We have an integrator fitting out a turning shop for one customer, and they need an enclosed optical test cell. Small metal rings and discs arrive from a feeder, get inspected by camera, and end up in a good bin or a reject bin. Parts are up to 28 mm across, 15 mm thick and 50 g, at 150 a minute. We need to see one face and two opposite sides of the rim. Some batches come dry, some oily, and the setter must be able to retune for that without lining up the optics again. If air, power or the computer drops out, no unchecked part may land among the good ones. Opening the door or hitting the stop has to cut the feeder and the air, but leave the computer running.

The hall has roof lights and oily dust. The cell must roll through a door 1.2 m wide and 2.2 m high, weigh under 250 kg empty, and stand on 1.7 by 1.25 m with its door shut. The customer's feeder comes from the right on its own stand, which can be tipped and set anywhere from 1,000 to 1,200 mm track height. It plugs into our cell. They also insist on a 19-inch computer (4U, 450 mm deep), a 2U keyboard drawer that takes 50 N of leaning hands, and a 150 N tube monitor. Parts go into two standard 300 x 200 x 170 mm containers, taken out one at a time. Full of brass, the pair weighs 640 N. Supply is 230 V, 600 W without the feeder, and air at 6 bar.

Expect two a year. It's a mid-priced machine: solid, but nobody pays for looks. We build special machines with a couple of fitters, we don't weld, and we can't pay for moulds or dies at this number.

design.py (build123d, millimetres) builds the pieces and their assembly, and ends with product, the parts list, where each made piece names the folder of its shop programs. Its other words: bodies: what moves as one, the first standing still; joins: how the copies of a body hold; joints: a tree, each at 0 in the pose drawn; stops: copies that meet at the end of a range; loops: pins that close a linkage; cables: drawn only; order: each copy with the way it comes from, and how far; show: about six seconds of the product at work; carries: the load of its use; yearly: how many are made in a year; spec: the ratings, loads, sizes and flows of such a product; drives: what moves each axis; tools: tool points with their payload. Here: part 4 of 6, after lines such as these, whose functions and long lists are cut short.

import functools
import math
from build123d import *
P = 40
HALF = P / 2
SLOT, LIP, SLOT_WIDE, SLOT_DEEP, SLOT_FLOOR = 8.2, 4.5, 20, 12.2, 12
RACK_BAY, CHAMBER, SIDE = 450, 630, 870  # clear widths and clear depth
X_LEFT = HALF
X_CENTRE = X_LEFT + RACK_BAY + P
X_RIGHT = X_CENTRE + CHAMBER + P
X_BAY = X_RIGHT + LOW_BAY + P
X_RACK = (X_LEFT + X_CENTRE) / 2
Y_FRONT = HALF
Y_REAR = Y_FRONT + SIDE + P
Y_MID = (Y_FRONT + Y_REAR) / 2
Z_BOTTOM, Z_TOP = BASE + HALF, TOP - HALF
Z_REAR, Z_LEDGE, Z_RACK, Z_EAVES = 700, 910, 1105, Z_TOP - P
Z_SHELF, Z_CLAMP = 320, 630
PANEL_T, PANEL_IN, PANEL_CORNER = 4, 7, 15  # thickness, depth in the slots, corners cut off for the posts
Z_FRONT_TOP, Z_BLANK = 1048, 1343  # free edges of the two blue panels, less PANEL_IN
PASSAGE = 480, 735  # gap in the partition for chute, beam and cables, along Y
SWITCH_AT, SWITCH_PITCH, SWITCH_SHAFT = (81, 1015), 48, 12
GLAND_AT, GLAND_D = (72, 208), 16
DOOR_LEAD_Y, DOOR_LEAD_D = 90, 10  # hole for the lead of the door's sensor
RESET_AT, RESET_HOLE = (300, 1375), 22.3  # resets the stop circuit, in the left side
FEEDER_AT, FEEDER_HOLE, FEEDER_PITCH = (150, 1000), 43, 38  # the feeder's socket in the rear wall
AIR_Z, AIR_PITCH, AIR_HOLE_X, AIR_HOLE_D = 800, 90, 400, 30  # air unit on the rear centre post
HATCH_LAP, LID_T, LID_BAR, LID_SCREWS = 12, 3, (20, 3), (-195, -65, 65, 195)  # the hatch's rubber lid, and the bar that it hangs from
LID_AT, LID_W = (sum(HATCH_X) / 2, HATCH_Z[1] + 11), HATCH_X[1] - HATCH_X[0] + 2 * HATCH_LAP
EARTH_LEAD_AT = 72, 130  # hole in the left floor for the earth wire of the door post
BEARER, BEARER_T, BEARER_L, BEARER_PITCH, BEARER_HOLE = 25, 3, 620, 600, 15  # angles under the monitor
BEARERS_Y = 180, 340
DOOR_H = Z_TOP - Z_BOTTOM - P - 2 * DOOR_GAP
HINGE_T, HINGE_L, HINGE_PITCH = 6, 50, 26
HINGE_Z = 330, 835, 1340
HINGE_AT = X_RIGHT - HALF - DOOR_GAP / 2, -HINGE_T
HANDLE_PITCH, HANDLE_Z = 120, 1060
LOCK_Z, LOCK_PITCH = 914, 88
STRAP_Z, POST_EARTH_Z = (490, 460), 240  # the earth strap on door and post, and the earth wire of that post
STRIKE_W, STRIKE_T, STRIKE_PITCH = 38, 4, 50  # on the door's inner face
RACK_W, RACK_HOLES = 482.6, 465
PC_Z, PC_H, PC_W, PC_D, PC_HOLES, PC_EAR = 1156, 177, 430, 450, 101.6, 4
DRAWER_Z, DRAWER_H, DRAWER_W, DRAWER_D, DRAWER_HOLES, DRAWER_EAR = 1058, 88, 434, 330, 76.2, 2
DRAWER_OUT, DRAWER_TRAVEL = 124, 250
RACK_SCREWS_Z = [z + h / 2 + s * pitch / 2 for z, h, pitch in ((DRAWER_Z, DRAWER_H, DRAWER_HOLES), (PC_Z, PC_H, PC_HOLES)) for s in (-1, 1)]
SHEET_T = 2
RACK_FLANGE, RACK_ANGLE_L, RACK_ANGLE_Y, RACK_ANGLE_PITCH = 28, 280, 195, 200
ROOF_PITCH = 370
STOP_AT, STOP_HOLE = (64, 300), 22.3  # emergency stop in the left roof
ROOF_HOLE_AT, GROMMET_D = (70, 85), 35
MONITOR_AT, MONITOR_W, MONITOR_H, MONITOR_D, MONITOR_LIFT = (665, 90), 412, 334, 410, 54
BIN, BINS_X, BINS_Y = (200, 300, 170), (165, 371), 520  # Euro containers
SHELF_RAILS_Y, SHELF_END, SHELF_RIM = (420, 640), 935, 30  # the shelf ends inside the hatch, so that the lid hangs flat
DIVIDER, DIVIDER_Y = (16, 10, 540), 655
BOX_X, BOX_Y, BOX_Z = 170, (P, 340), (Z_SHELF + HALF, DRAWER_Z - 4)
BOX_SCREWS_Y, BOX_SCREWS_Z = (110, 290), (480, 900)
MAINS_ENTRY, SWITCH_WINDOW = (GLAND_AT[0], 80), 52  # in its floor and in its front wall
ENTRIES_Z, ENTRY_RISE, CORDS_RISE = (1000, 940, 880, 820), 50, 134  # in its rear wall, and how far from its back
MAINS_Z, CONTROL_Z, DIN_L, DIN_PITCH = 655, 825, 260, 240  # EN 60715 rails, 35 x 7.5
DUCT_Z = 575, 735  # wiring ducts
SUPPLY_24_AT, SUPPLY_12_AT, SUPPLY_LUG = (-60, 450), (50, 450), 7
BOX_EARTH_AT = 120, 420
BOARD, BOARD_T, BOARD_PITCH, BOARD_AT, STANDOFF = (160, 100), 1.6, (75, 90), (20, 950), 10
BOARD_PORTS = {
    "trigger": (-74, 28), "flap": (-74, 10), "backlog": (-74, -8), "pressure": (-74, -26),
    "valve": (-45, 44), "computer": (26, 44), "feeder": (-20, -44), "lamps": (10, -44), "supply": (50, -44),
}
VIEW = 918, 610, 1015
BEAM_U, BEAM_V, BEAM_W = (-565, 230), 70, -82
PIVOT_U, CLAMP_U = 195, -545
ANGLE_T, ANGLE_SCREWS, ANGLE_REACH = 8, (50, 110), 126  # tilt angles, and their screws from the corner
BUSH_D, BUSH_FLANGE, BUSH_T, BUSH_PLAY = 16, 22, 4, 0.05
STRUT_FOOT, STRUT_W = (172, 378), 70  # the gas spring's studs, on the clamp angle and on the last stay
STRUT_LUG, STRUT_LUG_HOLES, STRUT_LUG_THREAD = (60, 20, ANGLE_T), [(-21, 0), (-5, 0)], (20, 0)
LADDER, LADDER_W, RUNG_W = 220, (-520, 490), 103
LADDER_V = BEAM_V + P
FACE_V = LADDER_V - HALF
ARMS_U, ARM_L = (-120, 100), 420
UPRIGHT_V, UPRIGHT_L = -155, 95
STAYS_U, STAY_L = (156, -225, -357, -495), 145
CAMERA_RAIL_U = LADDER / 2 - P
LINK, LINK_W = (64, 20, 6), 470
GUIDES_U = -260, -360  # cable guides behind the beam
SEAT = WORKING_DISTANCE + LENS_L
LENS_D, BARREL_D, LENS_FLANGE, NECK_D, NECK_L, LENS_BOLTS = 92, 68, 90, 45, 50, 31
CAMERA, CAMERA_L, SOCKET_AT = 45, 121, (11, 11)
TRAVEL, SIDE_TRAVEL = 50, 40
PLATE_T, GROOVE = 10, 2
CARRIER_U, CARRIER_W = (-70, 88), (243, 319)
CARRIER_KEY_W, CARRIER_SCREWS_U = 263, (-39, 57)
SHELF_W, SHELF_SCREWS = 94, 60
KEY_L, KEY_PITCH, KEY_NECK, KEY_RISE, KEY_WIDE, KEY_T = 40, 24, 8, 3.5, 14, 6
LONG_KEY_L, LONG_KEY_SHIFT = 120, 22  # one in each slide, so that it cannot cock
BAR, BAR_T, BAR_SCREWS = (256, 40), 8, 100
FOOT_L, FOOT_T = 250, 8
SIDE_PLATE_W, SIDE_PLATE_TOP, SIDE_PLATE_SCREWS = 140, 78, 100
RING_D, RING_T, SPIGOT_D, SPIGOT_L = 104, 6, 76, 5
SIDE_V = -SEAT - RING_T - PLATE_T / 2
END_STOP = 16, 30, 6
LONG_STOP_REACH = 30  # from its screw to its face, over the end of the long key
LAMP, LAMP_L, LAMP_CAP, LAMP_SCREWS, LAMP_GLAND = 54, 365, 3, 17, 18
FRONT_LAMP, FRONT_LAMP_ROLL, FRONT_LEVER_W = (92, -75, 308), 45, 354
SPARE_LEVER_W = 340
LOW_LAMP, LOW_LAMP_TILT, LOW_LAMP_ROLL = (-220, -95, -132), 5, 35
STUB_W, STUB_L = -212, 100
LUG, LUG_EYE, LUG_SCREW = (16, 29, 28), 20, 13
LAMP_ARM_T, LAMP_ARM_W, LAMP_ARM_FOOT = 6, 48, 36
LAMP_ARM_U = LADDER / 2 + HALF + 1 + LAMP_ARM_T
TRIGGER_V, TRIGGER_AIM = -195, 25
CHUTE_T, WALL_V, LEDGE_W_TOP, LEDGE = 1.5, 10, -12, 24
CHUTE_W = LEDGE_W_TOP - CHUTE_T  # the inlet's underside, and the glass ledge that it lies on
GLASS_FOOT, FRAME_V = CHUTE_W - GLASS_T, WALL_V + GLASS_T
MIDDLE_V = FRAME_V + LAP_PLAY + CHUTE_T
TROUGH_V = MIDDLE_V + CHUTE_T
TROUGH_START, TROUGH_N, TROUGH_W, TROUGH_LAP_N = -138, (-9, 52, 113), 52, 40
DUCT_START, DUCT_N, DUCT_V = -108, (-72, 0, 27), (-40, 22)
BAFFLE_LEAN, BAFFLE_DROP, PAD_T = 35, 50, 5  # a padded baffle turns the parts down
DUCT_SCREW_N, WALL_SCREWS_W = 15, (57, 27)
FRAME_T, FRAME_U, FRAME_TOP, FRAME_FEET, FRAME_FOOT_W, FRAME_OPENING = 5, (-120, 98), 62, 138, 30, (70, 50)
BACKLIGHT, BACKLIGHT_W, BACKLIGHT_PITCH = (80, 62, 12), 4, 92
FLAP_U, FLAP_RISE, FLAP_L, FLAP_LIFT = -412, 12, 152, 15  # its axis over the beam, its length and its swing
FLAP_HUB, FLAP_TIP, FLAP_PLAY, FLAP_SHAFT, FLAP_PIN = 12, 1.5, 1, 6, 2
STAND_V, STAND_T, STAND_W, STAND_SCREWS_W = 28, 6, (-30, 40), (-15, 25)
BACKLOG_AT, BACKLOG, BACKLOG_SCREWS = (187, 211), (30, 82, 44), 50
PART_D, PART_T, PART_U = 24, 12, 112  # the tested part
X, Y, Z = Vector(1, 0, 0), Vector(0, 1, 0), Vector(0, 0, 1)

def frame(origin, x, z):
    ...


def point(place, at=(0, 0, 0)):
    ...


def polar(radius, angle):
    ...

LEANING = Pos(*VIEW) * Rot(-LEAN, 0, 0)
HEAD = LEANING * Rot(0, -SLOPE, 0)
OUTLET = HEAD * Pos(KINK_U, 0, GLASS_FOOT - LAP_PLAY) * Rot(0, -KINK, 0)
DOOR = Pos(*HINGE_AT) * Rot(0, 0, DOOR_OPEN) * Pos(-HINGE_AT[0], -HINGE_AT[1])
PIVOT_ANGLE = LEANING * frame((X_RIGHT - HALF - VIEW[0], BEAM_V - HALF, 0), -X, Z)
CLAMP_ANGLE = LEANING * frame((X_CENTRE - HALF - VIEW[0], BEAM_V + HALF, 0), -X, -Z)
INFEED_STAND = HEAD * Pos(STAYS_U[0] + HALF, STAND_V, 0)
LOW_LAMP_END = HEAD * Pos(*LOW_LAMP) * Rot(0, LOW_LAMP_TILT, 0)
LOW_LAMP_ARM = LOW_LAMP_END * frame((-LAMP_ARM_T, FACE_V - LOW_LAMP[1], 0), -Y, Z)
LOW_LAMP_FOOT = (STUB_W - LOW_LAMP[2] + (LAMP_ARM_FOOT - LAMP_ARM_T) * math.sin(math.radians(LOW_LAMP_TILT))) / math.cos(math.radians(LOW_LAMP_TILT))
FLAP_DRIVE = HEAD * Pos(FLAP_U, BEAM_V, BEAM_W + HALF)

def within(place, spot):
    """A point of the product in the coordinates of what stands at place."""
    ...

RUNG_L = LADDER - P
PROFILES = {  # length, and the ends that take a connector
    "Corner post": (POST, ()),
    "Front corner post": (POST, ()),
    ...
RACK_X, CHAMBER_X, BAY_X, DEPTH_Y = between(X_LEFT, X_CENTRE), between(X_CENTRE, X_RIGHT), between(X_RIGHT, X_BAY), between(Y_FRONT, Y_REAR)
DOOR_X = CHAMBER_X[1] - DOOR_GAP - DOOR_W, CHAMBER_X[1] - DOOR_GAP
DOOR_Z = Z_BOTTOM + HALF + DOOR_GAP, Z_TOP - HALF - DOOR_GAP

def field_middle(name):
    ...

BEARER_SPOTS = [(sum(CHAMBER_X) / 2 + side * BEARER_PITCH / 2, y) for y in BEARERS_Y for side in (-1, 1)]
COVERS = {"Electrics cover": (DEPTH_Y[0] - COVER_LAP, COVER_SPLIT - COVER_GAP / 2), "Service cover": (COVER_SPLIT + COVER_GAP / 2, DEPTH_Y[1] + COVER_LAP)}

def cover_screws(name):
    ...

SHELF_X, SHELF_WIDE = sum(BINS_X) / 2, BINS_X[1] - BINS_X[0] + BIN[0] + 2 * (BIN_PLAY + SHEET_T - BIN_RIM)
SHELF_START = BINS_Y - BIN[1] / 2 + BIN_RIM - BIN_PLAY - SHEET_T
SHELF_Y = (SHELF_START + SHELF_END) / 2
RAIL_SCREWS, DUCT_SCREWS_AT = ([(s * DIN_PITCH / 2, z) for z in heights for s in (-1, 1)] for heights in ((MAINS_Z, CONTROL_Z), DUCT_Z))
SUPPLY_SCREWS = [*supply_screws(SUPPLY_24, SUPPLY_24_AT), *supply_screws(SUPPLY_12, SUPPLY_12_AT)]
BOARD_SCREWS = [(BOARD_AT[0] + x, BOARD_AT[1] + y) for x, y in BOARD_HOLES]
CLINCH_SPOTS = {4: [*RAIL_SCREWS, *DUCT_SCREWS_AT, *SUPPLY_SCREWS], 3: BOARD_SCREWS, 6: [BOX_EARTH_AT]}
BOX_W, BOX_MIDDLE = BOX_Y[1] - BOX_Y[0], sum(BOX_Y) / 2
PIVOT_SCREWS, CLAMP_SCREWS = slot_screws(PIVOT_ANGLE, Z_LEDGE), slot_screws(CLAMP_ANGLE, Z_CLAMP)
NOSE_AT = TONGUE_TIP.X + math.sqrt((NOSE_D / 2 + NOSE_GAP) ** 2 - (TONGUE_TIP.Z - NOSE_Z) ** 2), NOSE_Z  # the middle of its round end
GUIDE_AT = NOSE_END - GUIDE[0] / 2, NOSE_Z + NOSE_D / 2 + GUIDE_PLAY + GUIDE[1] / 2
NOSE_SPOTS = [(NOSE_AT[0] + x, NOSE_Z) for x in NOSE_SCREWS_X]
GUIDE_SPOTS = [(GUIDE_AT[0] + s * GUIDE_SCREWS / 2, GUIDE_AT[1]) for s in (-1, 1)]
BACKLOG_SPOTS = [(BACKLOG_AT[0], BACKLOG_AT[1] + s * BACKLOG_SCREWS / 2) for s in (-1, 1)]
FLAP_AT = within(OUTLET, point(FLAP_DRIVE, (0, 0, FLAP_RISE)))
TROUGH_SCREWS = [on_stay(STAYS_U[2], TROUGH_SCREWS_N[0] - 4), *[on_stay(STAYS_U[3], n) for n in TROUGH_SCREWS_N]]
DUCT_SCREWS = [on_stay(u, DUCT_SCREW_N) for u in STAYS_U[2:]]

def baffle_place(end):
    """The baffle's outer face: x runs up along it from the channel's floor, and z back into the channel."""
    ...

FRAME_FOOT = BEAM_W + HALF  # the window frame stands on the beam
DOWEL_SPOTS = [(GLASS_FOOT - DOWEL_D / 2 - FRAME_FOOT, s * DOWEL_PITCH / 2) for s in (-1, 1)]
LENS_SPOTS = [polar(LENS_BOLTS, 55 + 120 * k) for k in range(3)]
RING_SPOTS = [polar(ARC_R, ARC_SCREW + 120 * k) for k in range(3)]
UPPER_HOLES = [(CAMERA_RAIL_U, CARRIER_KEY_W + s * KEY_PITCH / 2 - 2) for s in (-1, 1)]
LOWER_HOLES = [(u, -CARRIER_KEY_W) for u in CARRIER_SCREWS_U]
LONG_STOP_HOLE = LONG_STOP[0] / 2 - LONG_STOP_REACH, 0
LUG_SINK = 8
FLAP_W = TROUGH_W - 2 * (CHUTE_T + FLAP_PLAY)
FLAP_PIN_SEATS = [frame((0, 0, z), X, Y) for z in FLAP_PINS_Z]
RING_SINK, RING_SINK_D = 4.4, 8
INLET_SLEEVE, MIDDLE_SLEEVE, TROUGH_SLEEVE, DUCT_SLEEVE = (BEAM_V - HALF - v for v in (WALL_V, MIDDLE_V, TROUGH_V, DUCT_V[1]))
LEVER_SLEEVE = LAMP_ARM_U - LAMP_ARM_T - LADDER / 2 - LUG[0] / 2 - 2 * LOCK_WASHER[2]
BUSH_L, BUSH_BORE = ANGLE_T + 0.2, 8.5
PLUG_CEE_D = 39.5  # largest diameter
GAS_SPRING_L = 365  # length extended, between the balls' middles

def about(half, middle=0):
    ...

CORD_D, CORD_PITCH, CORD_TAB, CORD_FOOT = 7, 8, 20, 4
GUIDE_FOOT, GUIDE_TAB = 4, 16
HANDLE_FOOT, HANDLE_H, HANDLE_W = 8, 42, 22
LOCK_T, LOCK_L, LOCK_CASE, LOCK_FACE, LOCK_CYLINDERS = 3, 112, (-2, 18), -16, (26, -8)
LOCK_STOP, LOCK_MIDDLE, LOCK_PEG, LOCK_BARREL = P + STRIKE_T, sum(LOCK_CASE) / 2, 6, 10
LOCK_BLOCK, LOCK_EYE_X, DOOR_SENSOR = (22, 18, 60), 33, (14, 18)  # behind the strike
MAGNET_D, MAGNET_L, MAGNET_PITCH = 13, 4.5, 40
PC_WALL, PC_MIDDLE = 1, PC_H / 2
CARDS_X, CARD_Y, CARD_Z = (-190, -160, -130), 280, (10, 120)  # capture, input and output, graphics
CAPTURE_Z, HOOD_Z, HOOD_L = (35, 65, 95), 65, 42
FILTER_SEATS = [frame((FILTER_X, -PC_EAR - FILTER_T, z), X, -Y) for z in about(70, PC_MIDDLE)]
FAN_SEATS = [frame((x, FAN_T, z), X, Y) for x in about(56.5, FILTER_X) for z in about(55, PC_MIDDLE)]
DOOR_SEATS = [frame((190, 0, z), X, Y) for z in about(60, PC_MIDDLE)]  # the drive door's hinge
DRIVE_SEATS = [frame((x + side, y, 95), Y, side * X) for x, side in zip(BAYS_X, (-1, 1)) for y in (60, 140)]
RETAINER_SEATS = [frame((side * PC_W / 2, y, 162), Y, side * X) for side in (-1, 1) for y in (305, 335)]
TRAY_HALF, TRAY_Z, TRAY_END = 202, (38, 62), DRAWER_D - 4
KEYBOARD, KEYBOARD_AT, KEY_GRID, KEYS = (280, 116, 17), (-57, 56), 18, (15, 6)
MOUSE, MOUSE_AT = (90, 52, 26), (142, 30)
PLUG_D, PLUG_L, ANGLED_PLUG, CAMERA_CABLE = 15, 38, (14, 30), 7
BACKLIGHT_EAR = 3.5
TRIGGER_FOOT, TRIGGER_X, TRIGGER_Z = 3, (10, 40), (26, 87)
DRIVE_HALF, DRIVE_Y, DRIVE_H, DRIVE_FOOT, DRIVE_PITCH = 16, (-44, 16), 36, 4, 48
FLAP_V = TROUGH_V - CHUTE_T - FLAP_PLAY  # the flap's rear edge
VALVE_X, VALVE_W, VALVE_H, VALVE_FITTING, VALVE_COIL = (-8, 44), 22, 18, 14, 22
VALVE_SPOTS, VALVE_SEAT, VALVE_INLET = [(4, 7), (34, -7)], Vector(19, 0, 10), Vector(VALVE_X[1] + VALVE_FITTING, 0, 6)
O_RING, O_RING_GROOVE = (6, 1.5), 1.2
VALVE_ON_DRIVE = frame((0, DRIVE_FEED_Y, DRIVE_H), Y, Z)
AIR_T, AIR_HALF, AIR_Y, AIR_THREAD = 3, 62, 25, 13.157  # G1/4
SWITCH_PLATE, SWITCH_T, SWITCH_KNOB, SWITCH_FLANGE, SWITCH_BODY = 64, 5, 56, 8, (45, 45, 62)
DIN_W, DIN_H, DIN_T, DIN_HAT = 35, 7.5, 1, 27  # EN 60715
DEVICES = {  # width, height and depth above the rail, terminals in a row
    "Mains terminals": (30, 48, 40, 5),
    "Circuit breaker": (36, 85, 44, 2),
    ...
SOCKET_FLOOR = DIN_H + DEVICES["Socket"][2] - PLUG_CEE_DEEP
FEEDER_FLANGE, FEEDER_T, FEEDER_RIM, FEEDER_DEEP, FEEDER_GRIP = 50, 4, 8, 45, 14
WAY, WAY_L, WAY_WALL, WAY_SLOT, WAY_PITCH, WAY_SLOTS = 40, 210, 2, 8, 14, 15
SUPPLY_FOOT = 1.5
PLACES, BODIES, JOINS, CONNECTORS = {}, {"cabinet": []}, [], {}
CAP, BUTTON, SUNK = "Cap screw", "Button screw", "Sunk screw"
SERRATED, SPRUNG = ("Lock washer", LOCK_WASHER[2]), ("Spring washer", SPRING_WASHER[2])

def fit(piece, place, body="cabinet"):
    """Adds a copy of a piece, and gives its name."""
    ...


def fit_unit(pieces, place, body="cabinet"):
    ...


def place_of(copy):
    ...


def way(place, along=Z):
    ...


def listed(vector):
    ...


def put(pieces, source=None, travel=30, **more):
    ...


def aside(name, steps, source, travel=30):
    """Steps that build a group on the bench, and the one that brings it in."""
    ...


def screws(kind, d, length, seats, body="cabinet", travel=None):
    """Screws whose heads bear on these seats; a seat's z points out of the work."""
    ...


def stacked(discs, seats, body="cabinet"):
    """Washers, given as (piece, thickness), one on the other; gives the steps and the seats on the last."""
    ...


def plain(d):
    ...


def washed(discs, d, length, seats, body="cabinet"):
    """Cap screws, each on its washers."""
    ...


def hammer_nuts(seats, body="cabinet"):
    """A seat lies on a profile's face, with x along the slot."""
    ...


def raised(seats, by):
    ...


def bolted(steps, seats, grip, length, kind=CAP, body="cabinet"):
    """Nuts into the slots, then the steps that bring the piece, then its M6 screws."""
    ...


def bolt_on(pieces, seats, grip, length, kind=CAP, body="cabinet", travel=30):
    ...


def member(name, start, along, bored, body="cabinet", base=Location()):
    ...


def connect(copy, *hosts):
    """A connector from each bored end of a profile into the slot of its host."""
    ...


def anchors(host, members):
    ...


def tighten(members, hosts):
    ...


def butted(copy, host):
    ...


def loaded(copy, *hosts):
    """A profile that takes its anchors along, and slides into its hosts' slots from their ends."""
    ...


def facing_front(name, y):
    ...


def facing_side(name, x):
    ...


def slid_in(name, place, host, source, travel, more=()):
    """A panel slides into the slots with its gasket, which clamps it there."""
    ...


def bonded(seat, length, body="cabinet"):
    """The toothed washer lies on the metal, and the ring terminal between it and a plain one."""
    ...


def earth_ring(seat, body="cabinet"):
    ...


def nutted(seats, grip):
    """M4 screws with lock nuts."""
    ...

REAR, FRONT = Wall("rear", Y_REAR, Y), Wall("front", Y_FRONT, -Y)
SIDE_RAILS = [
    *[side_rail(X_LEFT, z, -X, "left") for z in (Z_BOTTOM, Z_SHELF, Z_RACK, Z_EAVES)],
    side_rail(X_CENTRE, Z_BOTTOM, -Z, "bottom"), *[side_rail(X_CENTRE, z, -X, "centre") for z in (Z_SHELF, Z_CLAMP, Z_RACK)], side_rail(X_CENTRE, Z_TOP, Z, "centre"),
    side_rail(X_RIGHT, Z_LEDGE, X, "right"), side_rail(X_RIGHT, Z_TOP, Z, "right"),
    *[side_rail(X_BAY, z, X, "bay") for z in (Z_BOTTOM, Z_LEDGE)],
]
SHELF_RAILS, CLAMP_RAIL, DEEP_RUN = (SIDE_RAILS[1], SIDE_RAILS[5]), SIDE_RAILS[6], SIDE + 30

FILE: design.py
FEEDER, AIR_HOLE = [frame((x, Y_REAR + PANEL_T / 2, z), X, Y) for x, z in (FEEDER_AT, (AIR_HOLE_X, AIR_Z))]
feeder_seats = [FEEDER * Pos(x, y, FEEDER_T) for x in about(FEEDER_PITCH / 2) for y in about(FEEDER_PITCH / 2)]
feeder_steps = [put(fit("Air grommet", AIR_HOLE), Y), put(fit("Feeder socket", FEEDER), Y, FEEDER_DEEP + 2 * FEEDER_GRIP), *nutted(feeder_seats, FEEDER_T + PANEL_T)]
rear_steps = REAR.steps(
    slid_in("Rear left", facing_front("Rear left", Y_REAR), REAR.left, X, X_BAY, more=feeder_steps),
    [step for name in ("Rear lower", "Rear upper") for step in slid_in(name, facing_front(name, Y_REAR), REAR.centre, X, X_BAY - X_CENTRE)],
)
side_steps = [*[step for host in REAR.hosts for step in anchors(host, SIDE_RAILS)], put(SIDE_RAILS, -Y, 50), *tighten(SIDE_RAILS, REAR.hosts)]
bearers = [fit("Roof bearer", frame((sum(CHAMBER_X) / 2, y - BEARER_HOLE, Z_TOP - PANEL_T / 2), Y, -X)) for y in BEARERS_Y]
bearer_steps = [put(bearers, -Z), *nutted([Pos(*spot, Z_TOP + PANEL_T / 2) for spot in BEARER_SPOTS], PANEL_T + BEARER_T)]
floor_grommet = put(fit("Lead grommet", Pos(*EARTH_LEAD_AT, Z_BOTTOM + PANEL_T / 2)), Z)
for name, host, more in (("Left floor", REAR.bottom, [floor_grommet]), ("Chamber floor", REAR.bottom, []), ("Roof", REAR.rails[0], bearer_steps)):
    side_steps += slid_in(name, Pos(*field_middle(name), place_of(host).position.Z), host, -Y, DEEP_RUN, more)
for post, names in {REAR.left: ("Plinth", "Left upper"), REAR.centre: ("Plinth", "Partition lower", "Partition upper"), REAR.right: ("Inlet",), REAR.bay: ("Bay side",)}.items():
    for name in names:
        side_steps += slid_in(name, facing_side(name, place_of(post).position.X), post, -Y, DEEP_RUN)

PANEL_FACE = Y_FRONT - PANEL_T / 2
SWITCH, GLAND = [frame((x, PANEL_FACE, z), X, -Y) for x, z in (SWITCH_AT, GLAND_AT)]
switch_steps = [
    put(fit("Switch body", SWITCH), Y), put([fit("Switch plate", SWITCH), fit("Switch knob", SWITCH, "switch knob")], -Y),
    *screws(BUTTON, 4, 16, [SWITCH * Pos(x, y, SWITCH_T) for x in about(SWITCH_PITCH / 2) for y in about(SWITCH_PITCH / 2)]),
    put(fit("Gland", GLAND), -Y), put(fit("Gland nut", GLAND * Pos(0, 0, -PANEL_T) * Rot(180, 0, 0)), Y),
]
protector = fit("Edge protector", Pos(X_RACK, Y_FRONT, Z_BLANK - PANEL_IN))
JOINS.append([protector, "Blank panel-1", "clamp"])
front_panels = [*slid_in("Front", facing_front("Front", Y_FRONT), FRONT.left, X, X_BAY, more=switch_steps), *slid_in("Blank", facing_front("Blank", Y_FRONT), FRONT.left, X, RACK_BAY + 30, more=[put(protector, -Z)])]
front_steps = [
    *aside("front wall", [*FRONT.steps(front_panels, []), *[step for host in FRONT.hosts for step in anchors(host, SIDE_RAILS)]], -Y, 60),
    *tighten(SIDE_RAILS, FRONT.hosts),
]


def on_top(x, y, z):
    """Seats on the faces of side rails."""
    return frame((x, y, z + HALF), Y, Z)


def on_left(x, y, z):
    return frame((x - HALF, y, z), Y, -X)

def on_right(x, y, z):
    return frame((x + HALF, y, z), Y, X)


SHELF_TOP = Z_SHELF + HALF + SHEET_T
cross_rail_steps = []
for y in SHELF_RAILS_Y[::-1]:
    cross_rail = connect(member("Rack bay rail", (RACK_X[0], y, Z_SHELF), X, Z), *SHELF_RAILS)
    cross_rail_steps += aside(cross_rail.lower(), loaded(cross_rail, *SHELF_RAILS), -Y, y)
shelf, divider = fit("Bin shelf", frame((SHELF_X, SHELF_Y, SHELF_TOP - SHEET_T), X, -Y)), fit("Bin divider", Pos(SHELF_X, DIVIDER_Y, SHELF_TOP + DIVIDER[1] / 2))
shelf_steps = bolted([put(shelf, Y, Y_REAR - SHELF_START + P), put(divider, Z)], [Pos(SHELF_X, y, Z_SHELF + HALF) for y in SHELF_RAILS_Y], SHEET_T + DIVIDER[1], 22)

ROOF_Y = [Y_MID + k * ROOF_PITCH for k in (-1, 0, 1)]
ROOF_Z = Z_EAVES + HALF + SHEET_T
STOP_BUTTON = Pos(*STOP_AT, ROOF_Z)
RESET = frame((X_LEFT - PANEL_T / 2, *RESET_AT), Y, -X)
CORD_CLAMP = on_right(X_LEFT, ROOF_HOLE_AT[1], Z_EAVES)
reset_steps = [
    put([fit("Reset barrel", RESET), fit("Reset button", RESET, "reset button")], -X), put(fit("Reset nut", RESET), X), put(fit("Reset contact", RESET), X),
    *bolt_on(fit("Cord clamp", CORD_CLAMP), [CORD_CLAMP * Pos(CORD_TAB, 0, 0)], CORD_FOOT, 14),
]
roof_steps = bolted(aside("left roof", [
    put(fit("Left roof", frame((RACK_X[1], Y_MID, ROOF_Z - SHEET_T), -X, Y))), put(fit("Split grommet", Pos(*ROOF_HOLE_AT, ROOF_Z)), Z),
    put([fit("Stop body", STOP_BUTTON), fit("Stop head", STOP_BUTTON, "stop button")], Z), put(fit("Stop nut", STOP_BUTTON), -Z), put(fit("Stop contacts", STOP_BUTTON), -Z),
], Z, 100), [seat for y in ROOF_Y for seat in (on_top(X_LEFT, y, Z_EAVES), on_left(X_CENTRE, y, Z_TOP))], SHEET_T, 12, BUTTON)


def laid_on(board, seats):
    """A laminate board on the frame's face; washers spread the screws' load."""
    washers, heads = stacked([plain(6)], raised(seats, PANEL_T))
    return [*hammer_nuts(seats), put(board, way(seats[0])), *washers, *screws(BUTTON, 6, 16, heads)]


cover_steps = [
    *[step for name in COVERS for step in laid_on(fit(name, frame((-PANEL_T, 0, 0), Y, X)), [on_left(X_LEFT, *spot) for spot in cover_screws(name)])],
    *laid_on(fit("Ledge", Pos(X_BAY, Y_MID, Z_LEDGE + HALF)), [on_top(X_BAY, y, Z_LEDGE) for y in ROOF_Y]),
]
AIR_UNIT = Pos(X_CENTRE, Y_REAR + HALF, AIR_Z)
air_steps = bolt_on(fit("Air unit", AIR_UNIT), [AIR_UNIT * frame((0, 0, z), Z, Y) for z in about(AIR_PITCH / 2)], AIR_T, 12)
bins = [fit("Bin", Pos(x, BINS_Y, SHELF_TOP)) for x in BINS_X]
JOINS += [[box, shelf, "rests"] for box in bins]
HATCH_LID = frame((LID_AT[0], Y_REAR + PANEL_T / 2, LID_AT[1]), -X, Y)
lid_steps = [
    put(fit("Hatch lid", HATCH_LID), Y), put(fit("Lid bar", HATCH_LID * Pos(0, 0, LID_T)), Y),
    *nutted([HATCH_LID * Pos(x, 0, LID_T + LID_BAR[1]) for x in LID_SCREWS], LID_T + LID_BAR[1] + PANEL_T),
]

# Rack
RACK, PC = Pos(X_RACK, 0, DRAWER_Z), Pos(X_RACK, 0, PC_Z)
TRAY = RACK * Pos(0, -DRAWER_OUT, 0)
rack_steps = []
for x, rail, seat, inward in ((RACK_X[0], X_LEFT, on_right, X), (RACK_X[1], X_CENTRE, on_left, -X)):
    support = fit("Rack angle", frame((x, RACK_ANGLE_Y, PC_Z), inward, inward.cross(-Z)))
    rack_steps += bolt_on(support, [seat(rail, y, Z_RACK) for y in about(RACK_ANGLE_PITCH / 2, RACK_ANGLE_Y)], SHEET_T, 12, BUTTON)


def rack_seats(heights, ear):
    return [frame((x, -ear, z), X, -Y) for x in about(RACK_HOLES / 2, X_RACK) for z in heights]


computer = [
    *fit_unit(["Computer chassis", "Computer lid", "Filter cover", "Computer fan", "Drive door", "Drive window", "Drive lock", "Drives", "Drive cage", "Card retainer", "Main board", "Computer supply"], PC),
    *[fit(name, PC * seat) for name, seats in (("Filter screw", FILTER_SEATS), ("Fan screw", FAN_SEATS), ("Case screw", DOOR_SEATS + DRIVE_SEATS + RETAINER_SEATS)) for seat in seats],
    *[fit(name, PC * Pos(x, 0, 0)) for name, x in zip(("Capture card", "Plugged card", "Plugged card"), CARDS_X)],
]
CAPTURE_PLUGS = [PC * frame((CARDS_X[0], PC_D + PC_WALL, z), X, Y) for z in CAPTURE_Z]
keyboard, mouse = fit("Keyboard", TRAY * Pos(*KEYBOARD_AT, TRAY_Z[0] + 2), "drawer"), fit("Mouse", TRAY * Pos(MOUSE_AT[0], MOUSE_AT[1], TRAY_Z[0] + 2), "drawer")
JOINS += [[keyboard, "Drawer tray-1", "rests"], [mouse, "Drawer tray-1", "rests"]]
rack_steps += [
    put(computer, -Y, PC_D + HOOD_L + 10), *screws(CAP, 6, 16, rack_seats(RACK_SCREWS_Z[2:], PC_EAR)),
    *[put(fit("Straight plug", place), Y, 15) for place in CAPTURE_PLUGS],
    put([*fit_unit(["Drawer case", "Drawer bar"], RACK), *fit_unit(["Drawer tray", "Drawer lock"], TRAY, "drawer")], -Y, DRAWER_D + 10),
    *screws(BUTTON, 6, 12, rack_seats(RACK_SCREWS_Z[:2], DRAWER_EAR)), put([keyboard, mouse], Z),
]
MONITOR = Pos(*MONITOR_AT, Z_TOP + PANEL_T / 2)
monitor = fit_unit(["Monitor foot", "Monitor housing", "Picture tube", "Monitor knob"], MONITOR)
JOINS.append([monitor[0], "Roof panel-1", "rests"])

# Door
DOOR_EDGES = DOOR_X[0] + HALF, DOOR_X[1] - HALF
door_rails = [member("Door rail", (DOOR_X[0], Y_FRONT, z), X, -Y, "door", DOOR) for z in (DOOR_Z[0] + HALF, DOOR_Z[1] - HALF)]
stiles = [connect(member("Door stile", (x, Y_FRONT, DOOR_Z[0] + P), Z, -Y, "door", DOOR), *door_rails) for x in DOOR_EDGES]
door_seal = fit("Door seal", DOOR, "door")
JOINS += [[door_seal, host, "glue"] for host in (*door_rails, *stiles)]
door_steps = [
    put(door_rails[0]), *anchors(door_rails[0], stiles), put(stiles, Z, 50), *slid_in("Door", DOOR * facing_front("Door", Y_FRONT), door_rails[0], Z, DOOR_H),
    *aside("door head", [put(door_rails[1]), *anchors(door_rails[1], stiles)], Z, 50), *tighten(stiles, door_rails),
    put(door_seal, in_place="wound"),  # its foot is pushed into the slots, with glue
]
hinge_steps = []
for z in HINGE_Z:
    seats = [[base * frame((x, 0, z + s), Z, -Y) for s in about(HINGE_PITCH / 2)] for base, x in ((Location(), X_RIGHT), (DOOR, DOOR_EDGES[1]))]
    hinge_steps += bolt_on(fit("Pin leaf", Pos(*HINGE_AT, z)), seats[0], HINGE_T, 16, SUNK)
    door_steps += bolt_on(fit("Socket leaf", DOOR * Pos(*HINGE_AT, z), "door"), seats[1], HINGE_T, 16, SUNK, "door")
HANDLE, STRIKE = DOOR * frame((DOOR_EDGES[0], 0, HANDLE_Z), Z, -Y), DOOR * frame((DOOR_EDGES[0], P, LOCK_Z), Z, Y)
DOOR_EARTH = DOOR * frame((DOOR_EDGES[1], 0, STRAP_Z[0]), -Z, -Y)
STRAP_EARTH, POST_EARTH = [frame((X_RIGHT, 0, z), -Z, -Y) for z in (STRAP_Z[1], POST_EARTH_Z)]
door_steps += [
    *bolt_on(fit("Door handle", HANDLE, "door"), [HANDLE * Pos(x, 0, 0) for x in about(HANDLE_PITCH / 2)], HANDLE_FOOT, 18, body="door"),
    *bolt_on(fit("Strike", STRIKE, "door"), [STRIKE * Pos(x, 0, 0) for x in about(STRIKE_PITCH / 2)], STRIKE_T, 14, SUNK, "door"),
    *earth_ring(DOOR_EARTH, "door"),
]
LOCK = Pos(X_CENTRE, 0, LOCK_Z)
UPPER_KEYWAY, LOWER_KEYWAY = [LOCK * frame((LOCK_MIDDLE, LOCK_FACE, z), X, -Y) for z in LOCK_CYLINDERS]
magnets = [fit("Lock magnet", LOCK * frame((LOCK_EYE_X, LOCK_STOP, z), X, Y)) for z in about(MAGNET_PITCH / 2)]
lock = [*fit_unit(["Lock plate", "Lock case", "Door sensor"], LOCK), *magnets, fit("Lock cylinder", UPPER_KEYWAY), fit("Lock cam", LOWER_KEYWAY, "lock cam")]
JOINS += [[magnet, lock[0], "glue"] for magnet in magnets]
door_steps = [
    *bolt_on(lock, [LOCK * frame((0, 0, z), Z, -Y) for z in about(LOCK_PITCH / 2)], LOCK_T, 12, travel=70), *hinge_steps,
    *earth_ring(STRAP_EARTH), *earth_ring(POST_EARTH), *aside("door", door_steps, Z),
]

# Electrics
PLATE = frame((BOX_X - SHEET_T, BOX_MIDDLE, 0), -Y, -X)
MAINS_ROW = ["Mains terminals", "Circuit breaker", "Mains filter", "Contactor", "Socket", "Socket"]
CONTROL_ROW = {"Safety relay": 88, "Signal terminals": 45}
WIDTHS = [DEVICES[name][0] for name in MAINS_ROW]
ROW = [*MAINS_ROW, *CONTROL_ROW]
ROW_AT = [*[(sum(WIDTHS) / 2 - sum(WIDTHS[:k]) - wide / 2, MAINS_Z) for k, wide in enumerate(WIDTHS)], *[(x, CONTROL_Z) for x in CONTROL_ROW.values()]]
MAINS, BREAKER, FILTER, CONTACTOR, PC_SOCKET, MONITOR_SOCKET, RELAY, SIGNALS = range(len(ROW))
devices = [fit(name, PLATE * Pos(*spot)) for name, spot in zip(ROW, ROW_AT)]
SOCKET_PLUGS = [PLATE * Pos(*spot, SOCKET_FLOOR) for spot in ROW_AT[PC_SOCKET:RELAY]]
BOARD_PLACE = PLATE * Pos(*BOARD_AT, STANDOFF)
BOX_EARTH = PLATE * frame((*BOX_EARTH_AT, 0), Y, Z)


def box_entry(z, rise):
    return frame((BOX_X - SHEET_T - rise, BOX_Y[1], z), X, Y)


def plate_seats(spots, over):
    return [PLATE * Pos(*spot, over) for spot in spots]


electrical_plate = fit("Electrical plate", frame((BOX_X, BOX_MIDDLE, 0), Y, Z))
clinch_nuts = [fit(f"Clinch nut M{d}", seat * Rot(180, 0, 0)) for d, spots in CLINCH_SPOTS.items() for seat in plate_seats(spots, -SHEET_T)]
JOINS += [[nut, electrical_plate, "press"] for nut in clinch_nuts]
plate_steps = [
    put(electrical_plate), put(clinch_nuts, X), put(fit("Grommet", Pos(*MAINS_ENTRY, BOX_Z[0] + SHEET_T)), Z),
    put([*[fit("Grommet", box_entry(z, ENTRY_RISE)) for z in ENTRIES_Z], fit("Split grommet", box_entry(MAINS_Z, CORDS_RISE))], Y), *bonded(BOX_EARTH, 12),
]
for name, z, row in (("mains row", MAINS_Z, devices[:RELAY]), ("control row", CONTROL_Z, devices[RELAY:])):
    din_rail = fit("DIN rail", PLATE * Pos(0, z))
    JOINS += [[copy, din_rail, "clamp"] for copy in row]  # each by its own rail clip
    plate_steps += aside(name, [put(din_rail), *[put(copy, Y, DIN_L) for copy in row]], -X, BOX_X)
plate_steps += [
    *screws(CAP, 4, 6, plate_seats(RAIL_SCREWS, DIN_T)),
    put([fit("Wiring duct", PLATE * Pos(0, z)) for z in DUCT_Z], -X, BOX_X), *screws(CAP, 4, 6, plate_seats(DUCT_SCREWS_AT, WAY_WALL)),
    put([fit("Supply 24 V", PLATE * Pos(*SUPPLY_24_AT)), fit("Supply 12 V", PLATE * Pos(*SUPPLY_12_AT))], -X, BOX_X), *screws(CAP, 4, 6, plate_seats(SUPPLY_SCREWS, SUPPLY_FOOT)),
    put([fit("Standoff", seat) for seat in plate_seats(BOARD_SCREWS, 0)], -X), put(fit("Timer board", BOARD_PLACE), -X, BOX_X), *screws(CAP, 3, 6, plate_seats(BOARD_SCREWS, STANDOFF + BOARD_T)),
]
for place, socket in zip(SOCKET_PLUGS, devices[PC_SOCKET:]):
    plug = fit_unit(["Mains plug", "Plug contacts"], place)
    JOINS.append([plug[1], socket, "press"])  # the socket's spring contacts grip the pins
    plate_steps.append(put(plug, -X, 40))
FRAME_EARTH = frame((RACK_X[0], BOX_MIDDLE, Z_SHELF), -Y, X)
box_seats = [*[on_top(X_LEFT, y, Z_SHELF) for y in BOX_SCREWS_Y], *[frame((X_LEFT, BOX_Y[0], z), Z, Y) for z in BOX_SCREWS_Z]]
box_in = put("@electrics", path=[listed(50 * Y), listed(6 * Z), listed(-(BOX_X + 20) * X)])
plate_steps = [*earth_ring(FRAME_EARTH), *bolted([{"group": "electrics", "steps": plate_steps}, box_in], box_seats, SHEET_T, 12, BUTTON)]
FLOOR_PLUG = frame((-370, -230, PLUG_CEE_D / 2), X - Y, X + Y)
floor_plug = fit_unit(["Mains plug", "Plug contacts"], FLOOR_PLUG)


# ---------------------------------------------------------------- head

def on_head(name, start, along, bored, body="head"):
    return member(name, start, along, bored, body, HEAD)


def ahead(u, v, w, along=X):
    """A place on the head that faces the door."""
    return HEAD * frame((u, v, w), along, -Y)


def behind(u, v, w, along=X):
    return HEAD * frame((u, v, w), along, Y)


def above(u, v, w, along=X):
    return HEAD * frame((u, v, w), along, Z)


U, V, W = way(HEAD, X), way(HEAD, Y), way(HEAD, Z)
BEAM_TOP, BEAM_FRONT, BACK_V = BEAM_W + HALF, BEAM_V - HALF, LADDER_V + HALF
beam = on_head("Beam", (BEAM_U[0], BEAM_V, BEAM_W), X, -Y)
ladder = [on_head("Ladder rail", (u, LADDER_V, LADDER_W[0]), Z, Y) for u in about(LADDER / 2)]
rung = connect(on_head("Rung", (-RUNG_L / 2, LADDER_V, RUNG_W), X, -Y), *ladder)
camera_rail = connect(on_head("Camera rail", (CAMERA_RAIL_U, LADDER_V, RUNG_W + HALF), Z, Y), rung)
arms = [connect(on_head("Arm", (u, BEAM_FRONT, BEAM_W), -Y, -Z), beam) for u in ARMS_U]
front_rung = connect(on_head("Rung", (ARMS_U[0] + HALF, BEAM_FRONT - ARM_L + HALF, BEAM_W), X, Y), *arms)
upright = connect(on_head("Upright", (ARMS_U[1], UPRIGHT_V, BEAM_TOP), Z, X), arms[1])
stays = [connect(on_head("Stay", (u, BEAM_V, BEAM_TOP), Z, Y), beam) for u in STAYS_U]
stub = connect(on_head("Lamp stub", (-LADDER / 2 - HALF, LADDER_V, STUB_W), -X, Y), ladder[0])


def slot_nut(seat, u):
    """Slides into the beam from its nearer end, or from the upper one."""
    source, travel = (-U, u - BEAM_U[0]) if u == CLAMP_U else (U, BEAM_U[1] - u)
    return put(fit("Slot nut", seat * Pos(0, 0, -LIP), "head"), source, travel + 20)


PIVOT, CLAMP = ahead(PIVOT_U, BEAM_FRONT, BEAM_W), behind(CLAMP_U, FACE_V, BEAM_W)
BEAM_EARTH = behind(-420, FACE_V, BEAM_W, -X)
head_steps = [
    put(beam), *[slot_nut(behind(u, FACE_V, BEAM_W), u) for u in (*about(LADDER / 2), CLAMP_U)], slot_nut(PIVOT, PIVOT_U), *earth_ring(BEAM_EARTH, "head"),
    put(ladder, V), *washed([plain(8), SPRUNG], 8, 55, [behind(u, BACK_V, BEAM_W) for u in about(LADDER / 2)], "head"),
    *aside("rung", loaded(rung, *ladder), W, LADDER_W[1] - RUNG_W + P), *butted(camera_rail, rung),
    *bolt_on(fit("Rail link", behind(CAMERA_RAIL_U + HALF, BACK_V, LINK_W), "head"), [behind(u, BACK_V, LINK_W, Z) for u in (CAMERA_RAIL_U, LADDER / 2)], LINK[2], 16, body="head"),
    *[step for arm in arms for step in butted(arm, beam)], *aside("front rung", loaded(front_rung, *arms), -V, 50), *butted(upright, arms[1]),
    *butted(stays[0], beam), *butted(stays[1], beam), *butted(stub, ladder[0]),
]


def on_sleeves(piece, place, spots, sleeve_name, stand_off, length, source=-V, travel=30, pad=None):
    """A piece of chute on the stays' front slots; spots are points of the product on the screws' axes."""
    seats = [ahead(spot.X, BEAM_FRONT, spot.Z, Z) for spot in (within(HEAD, spot) for spot in spots)]
    sheet = fit(piece, place, "head")
    steps = [put(sheet, source, travel)]
    if pad:
        cushion = fit(pad, place, "head")
        JOINS.append([cushion, sheet, "glue"])
        steps = aside("padded " + piece.lower(), [put(sheet), put(cushion, way(place * baffle_place(0)), 10)], source, travel)
    return bolted([put([fit(sleeve_name, seat, "head") for seat in seats], -V), *steps], seats, stand_off + CHUTE_T, length, BUTTON, "head")


def outlet_spots(spots):
    return [point(OUTLET, (s, 0, n)) for s, n in spots]


def wall_spots(u):
    return [point(HEAD, (u, 0, w)) for w in WALL_SCREWS_W]


WINDOW_FRAME = HEAD * frame((0, FRAME_V, FRAME_FOOT), Z, -X)
BACKLIGHT_PLACE = behind(0, FRAME_V + FRAME_T, BACKLIGHT_W)
window_frame, glass = fit("Window frame", WINDOW_FRAME, "head"), fit("Window glass", HEAD, "head")
dowels = [fit("Dowel", WINDOW_FRAME * frame((x, FRAME_T, z), X, -Y), "head") for x, z in DOWEL_SPOTS]
JOINS += [[glass, window_frame, "glue"], *[[dowel, window_frame, "press"] for dowel in dowels]]
window_steps = [
    put(window_frame), put(dowels, -V), put(glass, -V), put(fit("Backlight", BACKLIGHT_PLACE, "head"), V),
    *screws(CAP, 4, 8, [BACKLIGHT_PLACE * Pos(x, 0, BACKLIGHT_EAR) for x in about(BACKLIGHT_PITCH / 2)], "head"),
]
TROUGH = OUTLET * frame((0, TROUGH_V, TROUGH_N[0]), Z, X)
FLAP = OUTLET * Pos(FLAP_AT.X, FLAP_V, FLAP_AT.Z) * Rot(0, -FLAP_LIFT, 0) * frame((0, 0, 0), X, -Y)
VALVE = FLAP_DRIVE * VALVE_ON_DRIVE
flap_shaft, flap = fit("Flap shaft", FLAP, "flap"), fit("Sorting flap", FLAP, "flap")
flap_pins = [fit("Spring pin", FLAP * seat, "flap") for seat in FLAP_PIN_SEATS]
JOINS += [[pin, held, "press"] for pin in flap_pins for held in (flap_shaft, flap)]
sorter_steps = [
    put([fit("Flap drive", FLAP_DRIVE, "head"), flap_shaft]), put(flap, -V, FLAP_W + 5), *[put(pin, way(FLAP, Y), FLAP_HUB + 5) for pin in flap_pins],
    put(fit("Valve seal", VALVE * Pos(0, 0, O_RING_GROOVE / 2), "head"), W), put([fit("Fast valve", VALVE, "head"), fit("Valve plunger", VALVE, "plunger")], W),
    *screws(CAP, 4, 25, [VALVE * Pos(*spot, VALVE_H) for spot in VALVE_SPOTS], "head"),
]


def on_mast(x, z, behind=False):
    return LEANING * (frame((x, STAND_V + STAND_T, z), X, Y) if behind else frame((x, STAND_V, z), X, -Y))


SENSOR = on_mast(*BACKLOG_AT)
stand_steps = [put(fit("Infeed stand", INFEED_STAND, "head"))]
for pieces, spot, d, length, spots in ((["Infeed nose"], NOSE_AT, 6, 20, NOSE_SPOTS), (["Infeed guide"], GUIDE_AT, 5, 16, GUIDE_SPOTS), (["Backlog sensor", "Backlog window"], BACKLOG_AT, 4, 12, BACKLOG_SPOTS)):
    stand_steps += [put(fit_unit(pieces, on_mast(*spot), "head"), -V), *screws(CAP, d, length, [on_mast(*hole, True) for hole in spots], "head")]
STRUT_SEAT = behind(STAYS_U[3], FACE_V, STRUT_W - STRUT_LUG_THREAD[0], Z)
head_steps += [
    *butted(stays[2], beam), *butted(stays[3], beam),
    *bolt_on(fit("Strut lug", STRUT_SEAT, "head"), [STRUT_SEAT * Pos(*spot) for spot in STRUT_LUG_HOLES], ANGLE_T, 18, body="head"),
    *[step for u in GUIDES_U for step in bolt_on(fit("Cable guide", behind(u, FACE_V, BEAM_W), "head"), [behind(u - GUIDE_TAB, FACE_V, BEAM_W)], GUIDE_FOOT, 14, body="head")],
    *on_sleeves("Middle chute", OUTLET * frame((0, MIDDLE_V, -CHUTE_T), Z, X), wall_spots(STAYS_U[1]), "Middle sleeve", MIDDLE_SLEEVE, 45),
    *on_sleeves("Reject duct", OUTLET * frame((0, DUCT_V[1], DUCT_N[0]), Z, X), outlet_spots(DUCT_SCREWS), "Duct sleeve", DUCT_SLEEVE, 40, travel=70, pad="Duct pad"),
    *bolted(aside("window", window_steps, -V, 60), [above(u, BEAM_V, BEAM_TOP) for u in about(FRAME_FEET / 2)], FRAME_T, 16, body="head"),
    *on_sleeves("Inlet chute", HEAD * frame((0, WALL_V, CHUTE_W), Z, X), wall_spots(STAYS_U[0]), "Inlet sleeve", INLET_SLEEVE, 50),
    *bolted(aside("sorter", sorter_steps, way(OUTLET), STAY_L + 10), [FLAP_DRIVE * Pos(x, 0, 0) for x in about(DRIVE_PITCH / 2)], DRIVE_FOOT, 14, body="head"),
    *on_sleeves("Outlet trough", TROUGH, outlet_spots(TROUGH_SCREWS), "Trough sleeve", TROUGH_SLEEVE, 45, way(OUTLET), TROUGH_N[2] + BAFFLE_DROP + P, "Trough pad"),
    *bolted(aside("infeed", stand_steps, U, 60), [INFEED_STAND * frame((0, BEAM_V - STAND_V, w), Z, X) for w in STAND_SCREWS_W], STAND_T, 16, body="head"),
]

# Cameras: each stands on its lens's seat, with z away from the part
UPPER, LOWER, SIDEWAYS = HEAD * Pos(0, 0, SEAT), HEAD * Rot(0, 180, 0) * Pos(0, 0, SEAT), ahead(0, -SEAT, 0)
CAMERAS = {"upper camera": UPPER * Pos(0, 0, NECK_L) * Rot(0, 0, 90), "lower camera": LOWER * Pos(0, 0, NECK_L) * Rot(0, 0, 90), "side camera": SIDEWAYS * Pos(0, 0, NECK_L)}
CAMERA_PLUGS = {body: place * Pos(*SOCKET_AT, CAMERA_L + 1) for body, place in CAMERAS.items()}
CAMERA_PLUGS["upper camera"] *= Rot(0, 0, -90)  # on the camera's lowest corner, clear of the roof, with its cable to the rear


def lens_steps(seat, holder, grip, length, body):
    lens = put(fit_unit(["Lens", "Lens glass"], seat, body))
    return [lens, put(fit(holder, seat, body), way(seat), NECK_L + 10), *screws(CAP, 4, length, [seat * Pos(*spot, grip) for spot in LENS_SPOTS], body)]


def camera_steps(body, plug):
    out = way(CAMERAS[body])
    return [put(fit_unit(["Camera", "Video socket"], CAMERAS[body], body), out, 10), put(fit(plug, CAMERA_PLUGS[body], body), out, 15)]


def carrier_steps(body, seat, carrier, plug):
    sunk = [seat * frame((x, FACE_V, PLATE_T / 2), X, Y) for x in about(SHELF_SCREWS / 2)]
    return [*lens_steps(seat, "Lens shelf", PLATE_T, 16, body), put(fit(carrier, ahead(0, FACE_V, 0), body), V), *screws(SUNK, 5, 20, sunk, body), *camera_steps(body, plug)]


def keyed(steps, keys, grip, length, source, travel, body):
    """Keys into their slots, the last a long one; then the steps that bring the carrier, and the screws that clamp it."""
    seats = [key * Pos(x, 0, grip) for key in keys for x in about(KEY_PITCH / 2)]
    return [put([fit("Long key" if key is keys[-1] else "Slide key", key * Pos(0, 0, -LIP), body) for key in keys], source, travel), *steps, *screws(CAP, 6, length, seats, body)]


def end_stops(seats, piece="End stop", hole=0):
    stops = [fit(piece, seat * Pos(-hole, 0, 0), "head") for seat in seats]
    return stops, bolt_on(stops, seats, END_STOP[2], 16, body="head")


STOP_GAP, SIDE_STOP_GAP = TRAVEL + END_STOP[0] / 2, SIDE_TRAVEL + END_STOP[0] / 2
upper_stops, upper_stop_steps = end_stops([ahead(CAMERA_RAIL_U, FACE_V, w - side * (TRAVEL + LONG_STOP_REACH), side * Z) for w, side in zip(CARRIER_W, (1, -1))], "Long stop", LONG_STOP_HOLE[0])
lower_stops, lower_stop_steps = end_stops([behind(-LADDER / 2, BACK_V, w, Z) for w in about(BAR[1] / 2 + STOP_GAP, -CARRIER_KEY_W)])
side_stops, side_stop_steps = end_stops([above(ARMS_U[0], v, BEAM_TOP, Y) for v in about(KEY_L / 2 + SIDE_STOP_GAP, SIDE_V)])

upper_steps = aside("upper camera", carrier_steps("upper camera", UPPER, "Upper carrier", "Angled plug"), -V, 100)
upper_key = ahead(CAMERA_RAIL_U, FACE_V, (UPPER_HOLES[0][1] + UPPER_HOLES[1][1]) / 2, Z)
head_steps += [*keyed(upper_steps, [upper_key], PLATE_T, 20, W, LADDER_W[1] - CARRIER_W[0] + KEY_L, "upper camera"), *upper_stop_steps]

rung_seats = [ahead(u, FACE_V, w) for u, w in LOWER_HOLES]
sliding_rung = on_head("Sliding rung", (-PROFILES["Sliding rung"][0] / 2, LADDER_V, -CARRIER_KEY_W), X, -Y, "lower camera")
lower_steps = [put(sliding_rung), *bolted(aside("lower optics", carrier_steps("lower camera", LOWER, "Lower carrier", "Straight plug"), -V), rung_seats, PLATE_T, 20, body="lower camera")]
bar_seats = [behind(u, BACK_V, -CARRIER_KEY_W) for u in about(BAR_SCREWS / 2)]
lower_steps = [*aside("lower camera", lower_steps, -V, 100), *bolt_on(fit("Slide bar", behind(0, BACK_V, -CARRIER_KEY_W), "lower camera"), bar_seats, BAR_T, 18, body="lower camera")]
head_steps += [*keyed(lower_steps, [behind(u, BACK_V, -CARRIER_KEY_W, Z) for u in about(LADDER / 2)], BAR_T, 16, -W, -LADDER_W[0] - CARRIER_KEY_W + LONG_KEY_L, "lower camera"), *lower_stop_steps]

side_camera_steps = [
    *lens_steps(SIDEWAYS, "Lens ring", RING_T + SPIGOT_L - RING_SINK, 12, "side camera"), put(fit("Side plate", SIDEWAYS * Pos(0, 0, RING_T), "side camera"), -V, NECK_L + 10),
    *washed([plain(4)], 4, 16, [SIDEWAYS * Pos(*spot, RING_T + PLATE_T) for spot in RING_SPOTS], "side camera"), put(fit("Side foot", above(0, SIDE_V, BEAM_TOP), "side camera"), -W),
    *screws(SUNK, 5, 20, [HEAD * frame((u, SIDE_V, BEAM_TOP), X, -Z) for u in about(SIDE_PLATE_SCREWS / 2)], "side camera"), *camera_steps("side camera", "Straight plug"),
]
head_steps += [*keyed(aside("side camera", side_camera_steps, W, 60), [above(u, SIDE_V, BEAM_TOP, Y) for u in ARMS_U], FOOT_T, 16, -V, 170, "side camera"), *side_stop_steps]
TRIGGER_SEAT = above(ARMS_U[0], TRIGGER_V, BEAM_TOP, Y)
TRIGGER = TRIGGER_SEAT * Rot(0, 0, -90 - TRIGGER_AIM)
head_steps += bolt_on(fit_unit(["Trigger sensor", "Trigger plug"], TRIGGER, "head"), [TRIGGER_SEAT], TRIGGER_FOOT, 12, body="head")

# Lamps
LAMPS = {}


def lamp_steps(name, arm_place, cap):
    """cap: the lamp's end on its arm, with z into the lamp."""
    LAMPS[name] = cap
    lamp = [*fit_unit(["Lamp body", "Lamp window", "LED strip", "Lamp cap", "Lamp gland"], cap, "head"), fit("Lamp cap", cap * Pos(0, 0, LAMP_L) * Rot(180, 0, 0), "head")]
    seats = [cap * frame((x, 0, -LAMP_ARM_T), X, -Z) for x in about(LAMP_SCREWS)]
    return [put(lamp), put(fit(name + " arm", arm_place, "head"), -way(cap)), *screws(CAP, 5, 14, seats, "head")]


def lamp_mount(side, lever_w, handle, hung=()):
    """A lug on a ladder rail; its lever clamps what hangs there against a sleeve between two serrated washers."""
    lug = ahead(side * LADDER / 2, FACE_V, lever_w)
    eye = HEAD * frame((side * (LADDER / 2 + LUG[0] / 2), FACE_V - LUG_EYE, lever_w), handle, side * X)
    lug_steps = bolt_on(fit("Lamp lug", lug, "head"), [lug * frame((0, LUG_SCREW, 0), Y, Z)], LUG[2] - LUG_SINK, 30, body="head")
    steps, (seat,) = stacked([SERRATED, ("Lever sleeve", LEVER_SLEEVE), SERRATED], [eye], "head")
    return [*lug_steps, *steps, *hung, put(fit_unit(["Lever stud", "Lever"], seat * Pos(0, 0, LAMP_ARM_T if hung else 0), "head"), side * U, 55)]


front_arm = HEAD * frame((LAMP_ARM_U, *FRONT_LAMP[1:]), -X, Y)
front_cap = front_arm * frame((LAMP_ARM_U - FRONT_LAMP[0], 0, 0), X * polar(1, FRONT_LAMP_ROLL)[0] - Z * polar(1, FRONT_LAMP_ROLL)[1], -Y)
low_cap = LOW_LAMP_END * Rot(LOW_LAMP_ROLL, 0, 0) * frame((0, 0, 0), -Z, X)
low_seat = LOW_LAMP_ARM * frame((0, LAMP_ARM_FOOT, LOW_LAMP_FOOT), Y, X)
head_steps += [
    *lamp_mount(1, FRONT_LEVER_W, -Z, aside("front lamp", lamp_steps("Front lamp", front_arm, front_cap), U, 60)), *lamp_mount(-1, SPARE_LEVER_W, -Y),
    *bolted(aside("low lamp", lamp_steps("Low lamp", LOW_LAMP_ARM, low_cap), -V, 60), [frame(low_seat.position, U, -V)], LAMP_ARM_T, 16, body="head"),
]


def angle_steps(steps, place, spots, thick, length):
    """A heavy angle on the inner slot of a side rail."""
    seats = [frame(point(place, (0, y, z)), Y, -X) for y, z in spots]
    return [*hammer_nuts(seats), *steps, *washed([plain(6)], 6, length, raised(seats, thick))]


clamp_angle, pivot_angle = fit("Clamp angle", CLAMP_ANGLE), fit("Pivot angle", PIVOT_ANGLE)
STRUT_ENDS = point(STRUT_SEAT, (*STRUT_LUG_THREAD, ANGLE_T)), point(CLAMP_ANGLE, (STRUT_FOOT[0], ANGLE_T, STRUT_FOOT[1]))
STRUT, STRUT_L = frame(STRUT_ENDS[0], STRUT_ENDS[1] - STRUT_ENDS[0], V), (STRUT_ENDS[1] - STRUT_ENDS[0]).length
strut = [
    fit("Gas spring stud", STRUT, "head"), fit("Gas spring tube", STRUT, "strut tube"),
    fit("Gas spring rod", STRUT * Pos(STRUT_L - GAS_SPRING_L, 0, 0), "strut rod"), fit("Gas spring stud", STRUT * Pos(STRUT_L, 0, 0)),
]
knob_washer, (knob_seat,) = stacked([plain(8)], [CLAMP * Pos(0, 0, ANGLE_T)], "head")
mounting_steps = [
    *slid_in("Partition rear", facing_side("Partition rear", X_CENTRE), REAR.centre, -Y, DEEP_RUN),
    *angle_steps([put(clamp_angle, -X)], CLAMP_ANGLE, CLAMP_SCREWS, ANGLE_T, 20),
    {"group": "head", "steps": head_steps}, put("@head", path=[listed(-30 * Y), listed(-60 * X), listed(-SIDE * Y)]),
    *knob_washer, put(fit_unit(["Star knob", "Knob stud"], knob_seat, "head"), V),
    *angle_steps([put(pivot_angle, path=[listed(-10 * X), listed(-20 * V), listed(-200 * Z), listed(-VIEW[1] * Y)])], PIVOT_ANGLE, PIVOT_SCREWS, ANGLE_T, 20),
    put(fit("Pivot bush", PIVOT, "head"), -V), *washed([plain(8)], 8, 25, [PIVOT * Pos(0, 0, BUSH_L + BUSH_T)], "head"), put(strut, V),
    *slid_in("Partition front", facing_side("Partition front", X_CENTRE), CLAMP_RAIL, -Y, PASSAGE[0]),
    put(fit("Lead grommet", frame((X_CENTRE + PANEL_T / 2, DOOR_LEAD_Y, LOCK_Z), Y, X)), X),
]
PART = ahead(PART_U, WALL_V - CHUTE_T, LEDGE_W_TOP + PART_D / 2)
ORDER = [
    *rear_steps, *side_steps, *cross_rail_steps, *mounting_steps, *front_steps, *plate_steps, *shelf_steps, *rack_steps, *air_steps, *reset_steps, *roof_steps,
    put(bins, Y, Y_REAR + BIN[1] - BINS_Y), *lid_steps, *cover_steps, *door_steps,
    put(monitor, Z), put(floor_plug, Z), put(fit("Part", PART, "part"), path=[listed(-20 * V), listed(70 * U), listed(-VIEW[1] * Y)]),
]


# ---------------------------------------------------------------- cables

CABLES = []
BLACK_CABLE, GREY_CABLE, PALE_CABLE, EARTH_WIRE, AIR_TUBE = "black rubber", "#85878a rubber", "#cfc9bb rubber", "#86a626 plastic", "#2f7fd0 plastic"


def cable(d, finish, *runs, radius=60):
    """A cable along the corners of its runs, each corner rounded off."""
    corners = [corner for run in runs for corner in run]
    through = []
    for k, ((body, start), (next_body, end)) in enumerate(zip(corners, corners[1:])):
        along, length = (end - start).normalized(), (end - start).length
        first, last = k == 0, k == len(corners) - 2
        lead = min(radius, length if first or last else length / 2)
        marks = [(body, 0 if first else lead), (next_body, length if last else length - lead)]
        for owner, distance in marks if marks[1][1] - marks[0][1] > d else marks[last:][:1]:
            through.append([owner, listed(start + along * distance), listed(along)])
    CABLES.append({"d": d, "finish": finish, "through": through})


def at(*spots, place=Location(), body="cabinet"):
    return [(body, point(place, spot)) for spot in spots]


def riding(*spots, place=HEAD, body="head"):
    return at(*spots, place=place, body=body)


def on_plate(*spots):
    return at(*spots, place=PLATE)


LANE, RISER_X, RISER_Y, OVER_TROUGH = 8, 440, 740, 900


def lane(k):
    """A cable's place in the bundle behind the beam."""
    return k // 4 * LANE, BEAM_W + (k % 4 - 1.5) * LANE


def behind_ladder(k, u):
    out, w = lane(k)
    return riding((u, BACK_V + 18 + out, w), (-160, BACK_V + 18 + out, w))


def bundle(k):
    """Through the guides on the beam and the gap in the partition, with slack for the tilt."""
    out, w = lane(k)
    v, rise = FACE_V + 14 + out, w - BEAM_W
    return [*riding((GUIDES_U[0] + 40, v, w), (GUIDES_U[1] - 30, v, w)), *at((500, 702 + out, 790 + rise), (RISER_X - rise, RISER_Y + out, 810 + rise))]


def in_entry(entry, slot):
    """A cable's place in a grommet of the box: (x, z)."""
    dx, dz = polar(8, 72 * slot)
    return BOX_X - SHEET_T - ENTRY_RISE + dx, ENTRIES_Z[entry] + dz


def into_box(entry, slot):
    x, z = in_entry(entry, slot)
    return at((x, BOX_Y[1] + 90, z), (x, BOX_Y[1] - 36, z))


def round_trough(k, entry, slot):
    """Up from the bundle, behind the trough and past its end into the box."""
    (x, z), (out, w) = in_entry(entry, slot), lane(k)
    return [*at((RISER_X - w + BEAM_W, RISER_Y + out, max(z, OVER_TROUGH)), (x - 40, RISER_Y + out, max(z, OVER_TROUGH)), (x - 40, 520, z)), *into_box(entry, slot)]


def to_terminal(pole):
    (x, z), depth = ROW_AT[SIGNALS], 30 + 4 * (pole % 4)
    return on_plate((x - 21 + 6 * pole, z + 72, depth), (x - 21 + 6 * pole, z + DEVICES["Signal terminals"][1] / 2, depth))


def to_relay(depth):
    x, z = ROW_AT[RELAY]
    return on_plate((-40, z + 110, depth), (x, z + 110, depth), (x, z + DEVICES["Safety relay"][1] / 2, depth))


def to_screw(k, side, shift=0):
    """Down onto a terminal in the face of a device."""
    (x, z), (_, high, deep, _) = ROW_AT[k], DEVICES[ROW[k]]
    return on_plate(*[(x + shift, z + side * (high / 2 - 6), depth) for depth in (100, DIN_H + deep)])


def to_board(port, out):
    return at(*[Vector(*BOARD_PORTS[port], BOARD_T + 4) + out * reach for reach in (32, 4)], place=BOARD_PLACE)


def from_plug(place, body, reach):
    return at((0, 0, PLUG_L), (0, 0, PLUG_L + reach), place=place, body=body)


def to_capture(k):
    z = PC_Z + CAPTURE_Z[k]
    return [*at((RISER_X - lane(k)[1] + BEAM_W, 780, 1080), (200, 700, z)), *from_plug(CAPTURE_PLUGS[k], "cabinet", 130)[::-1]]
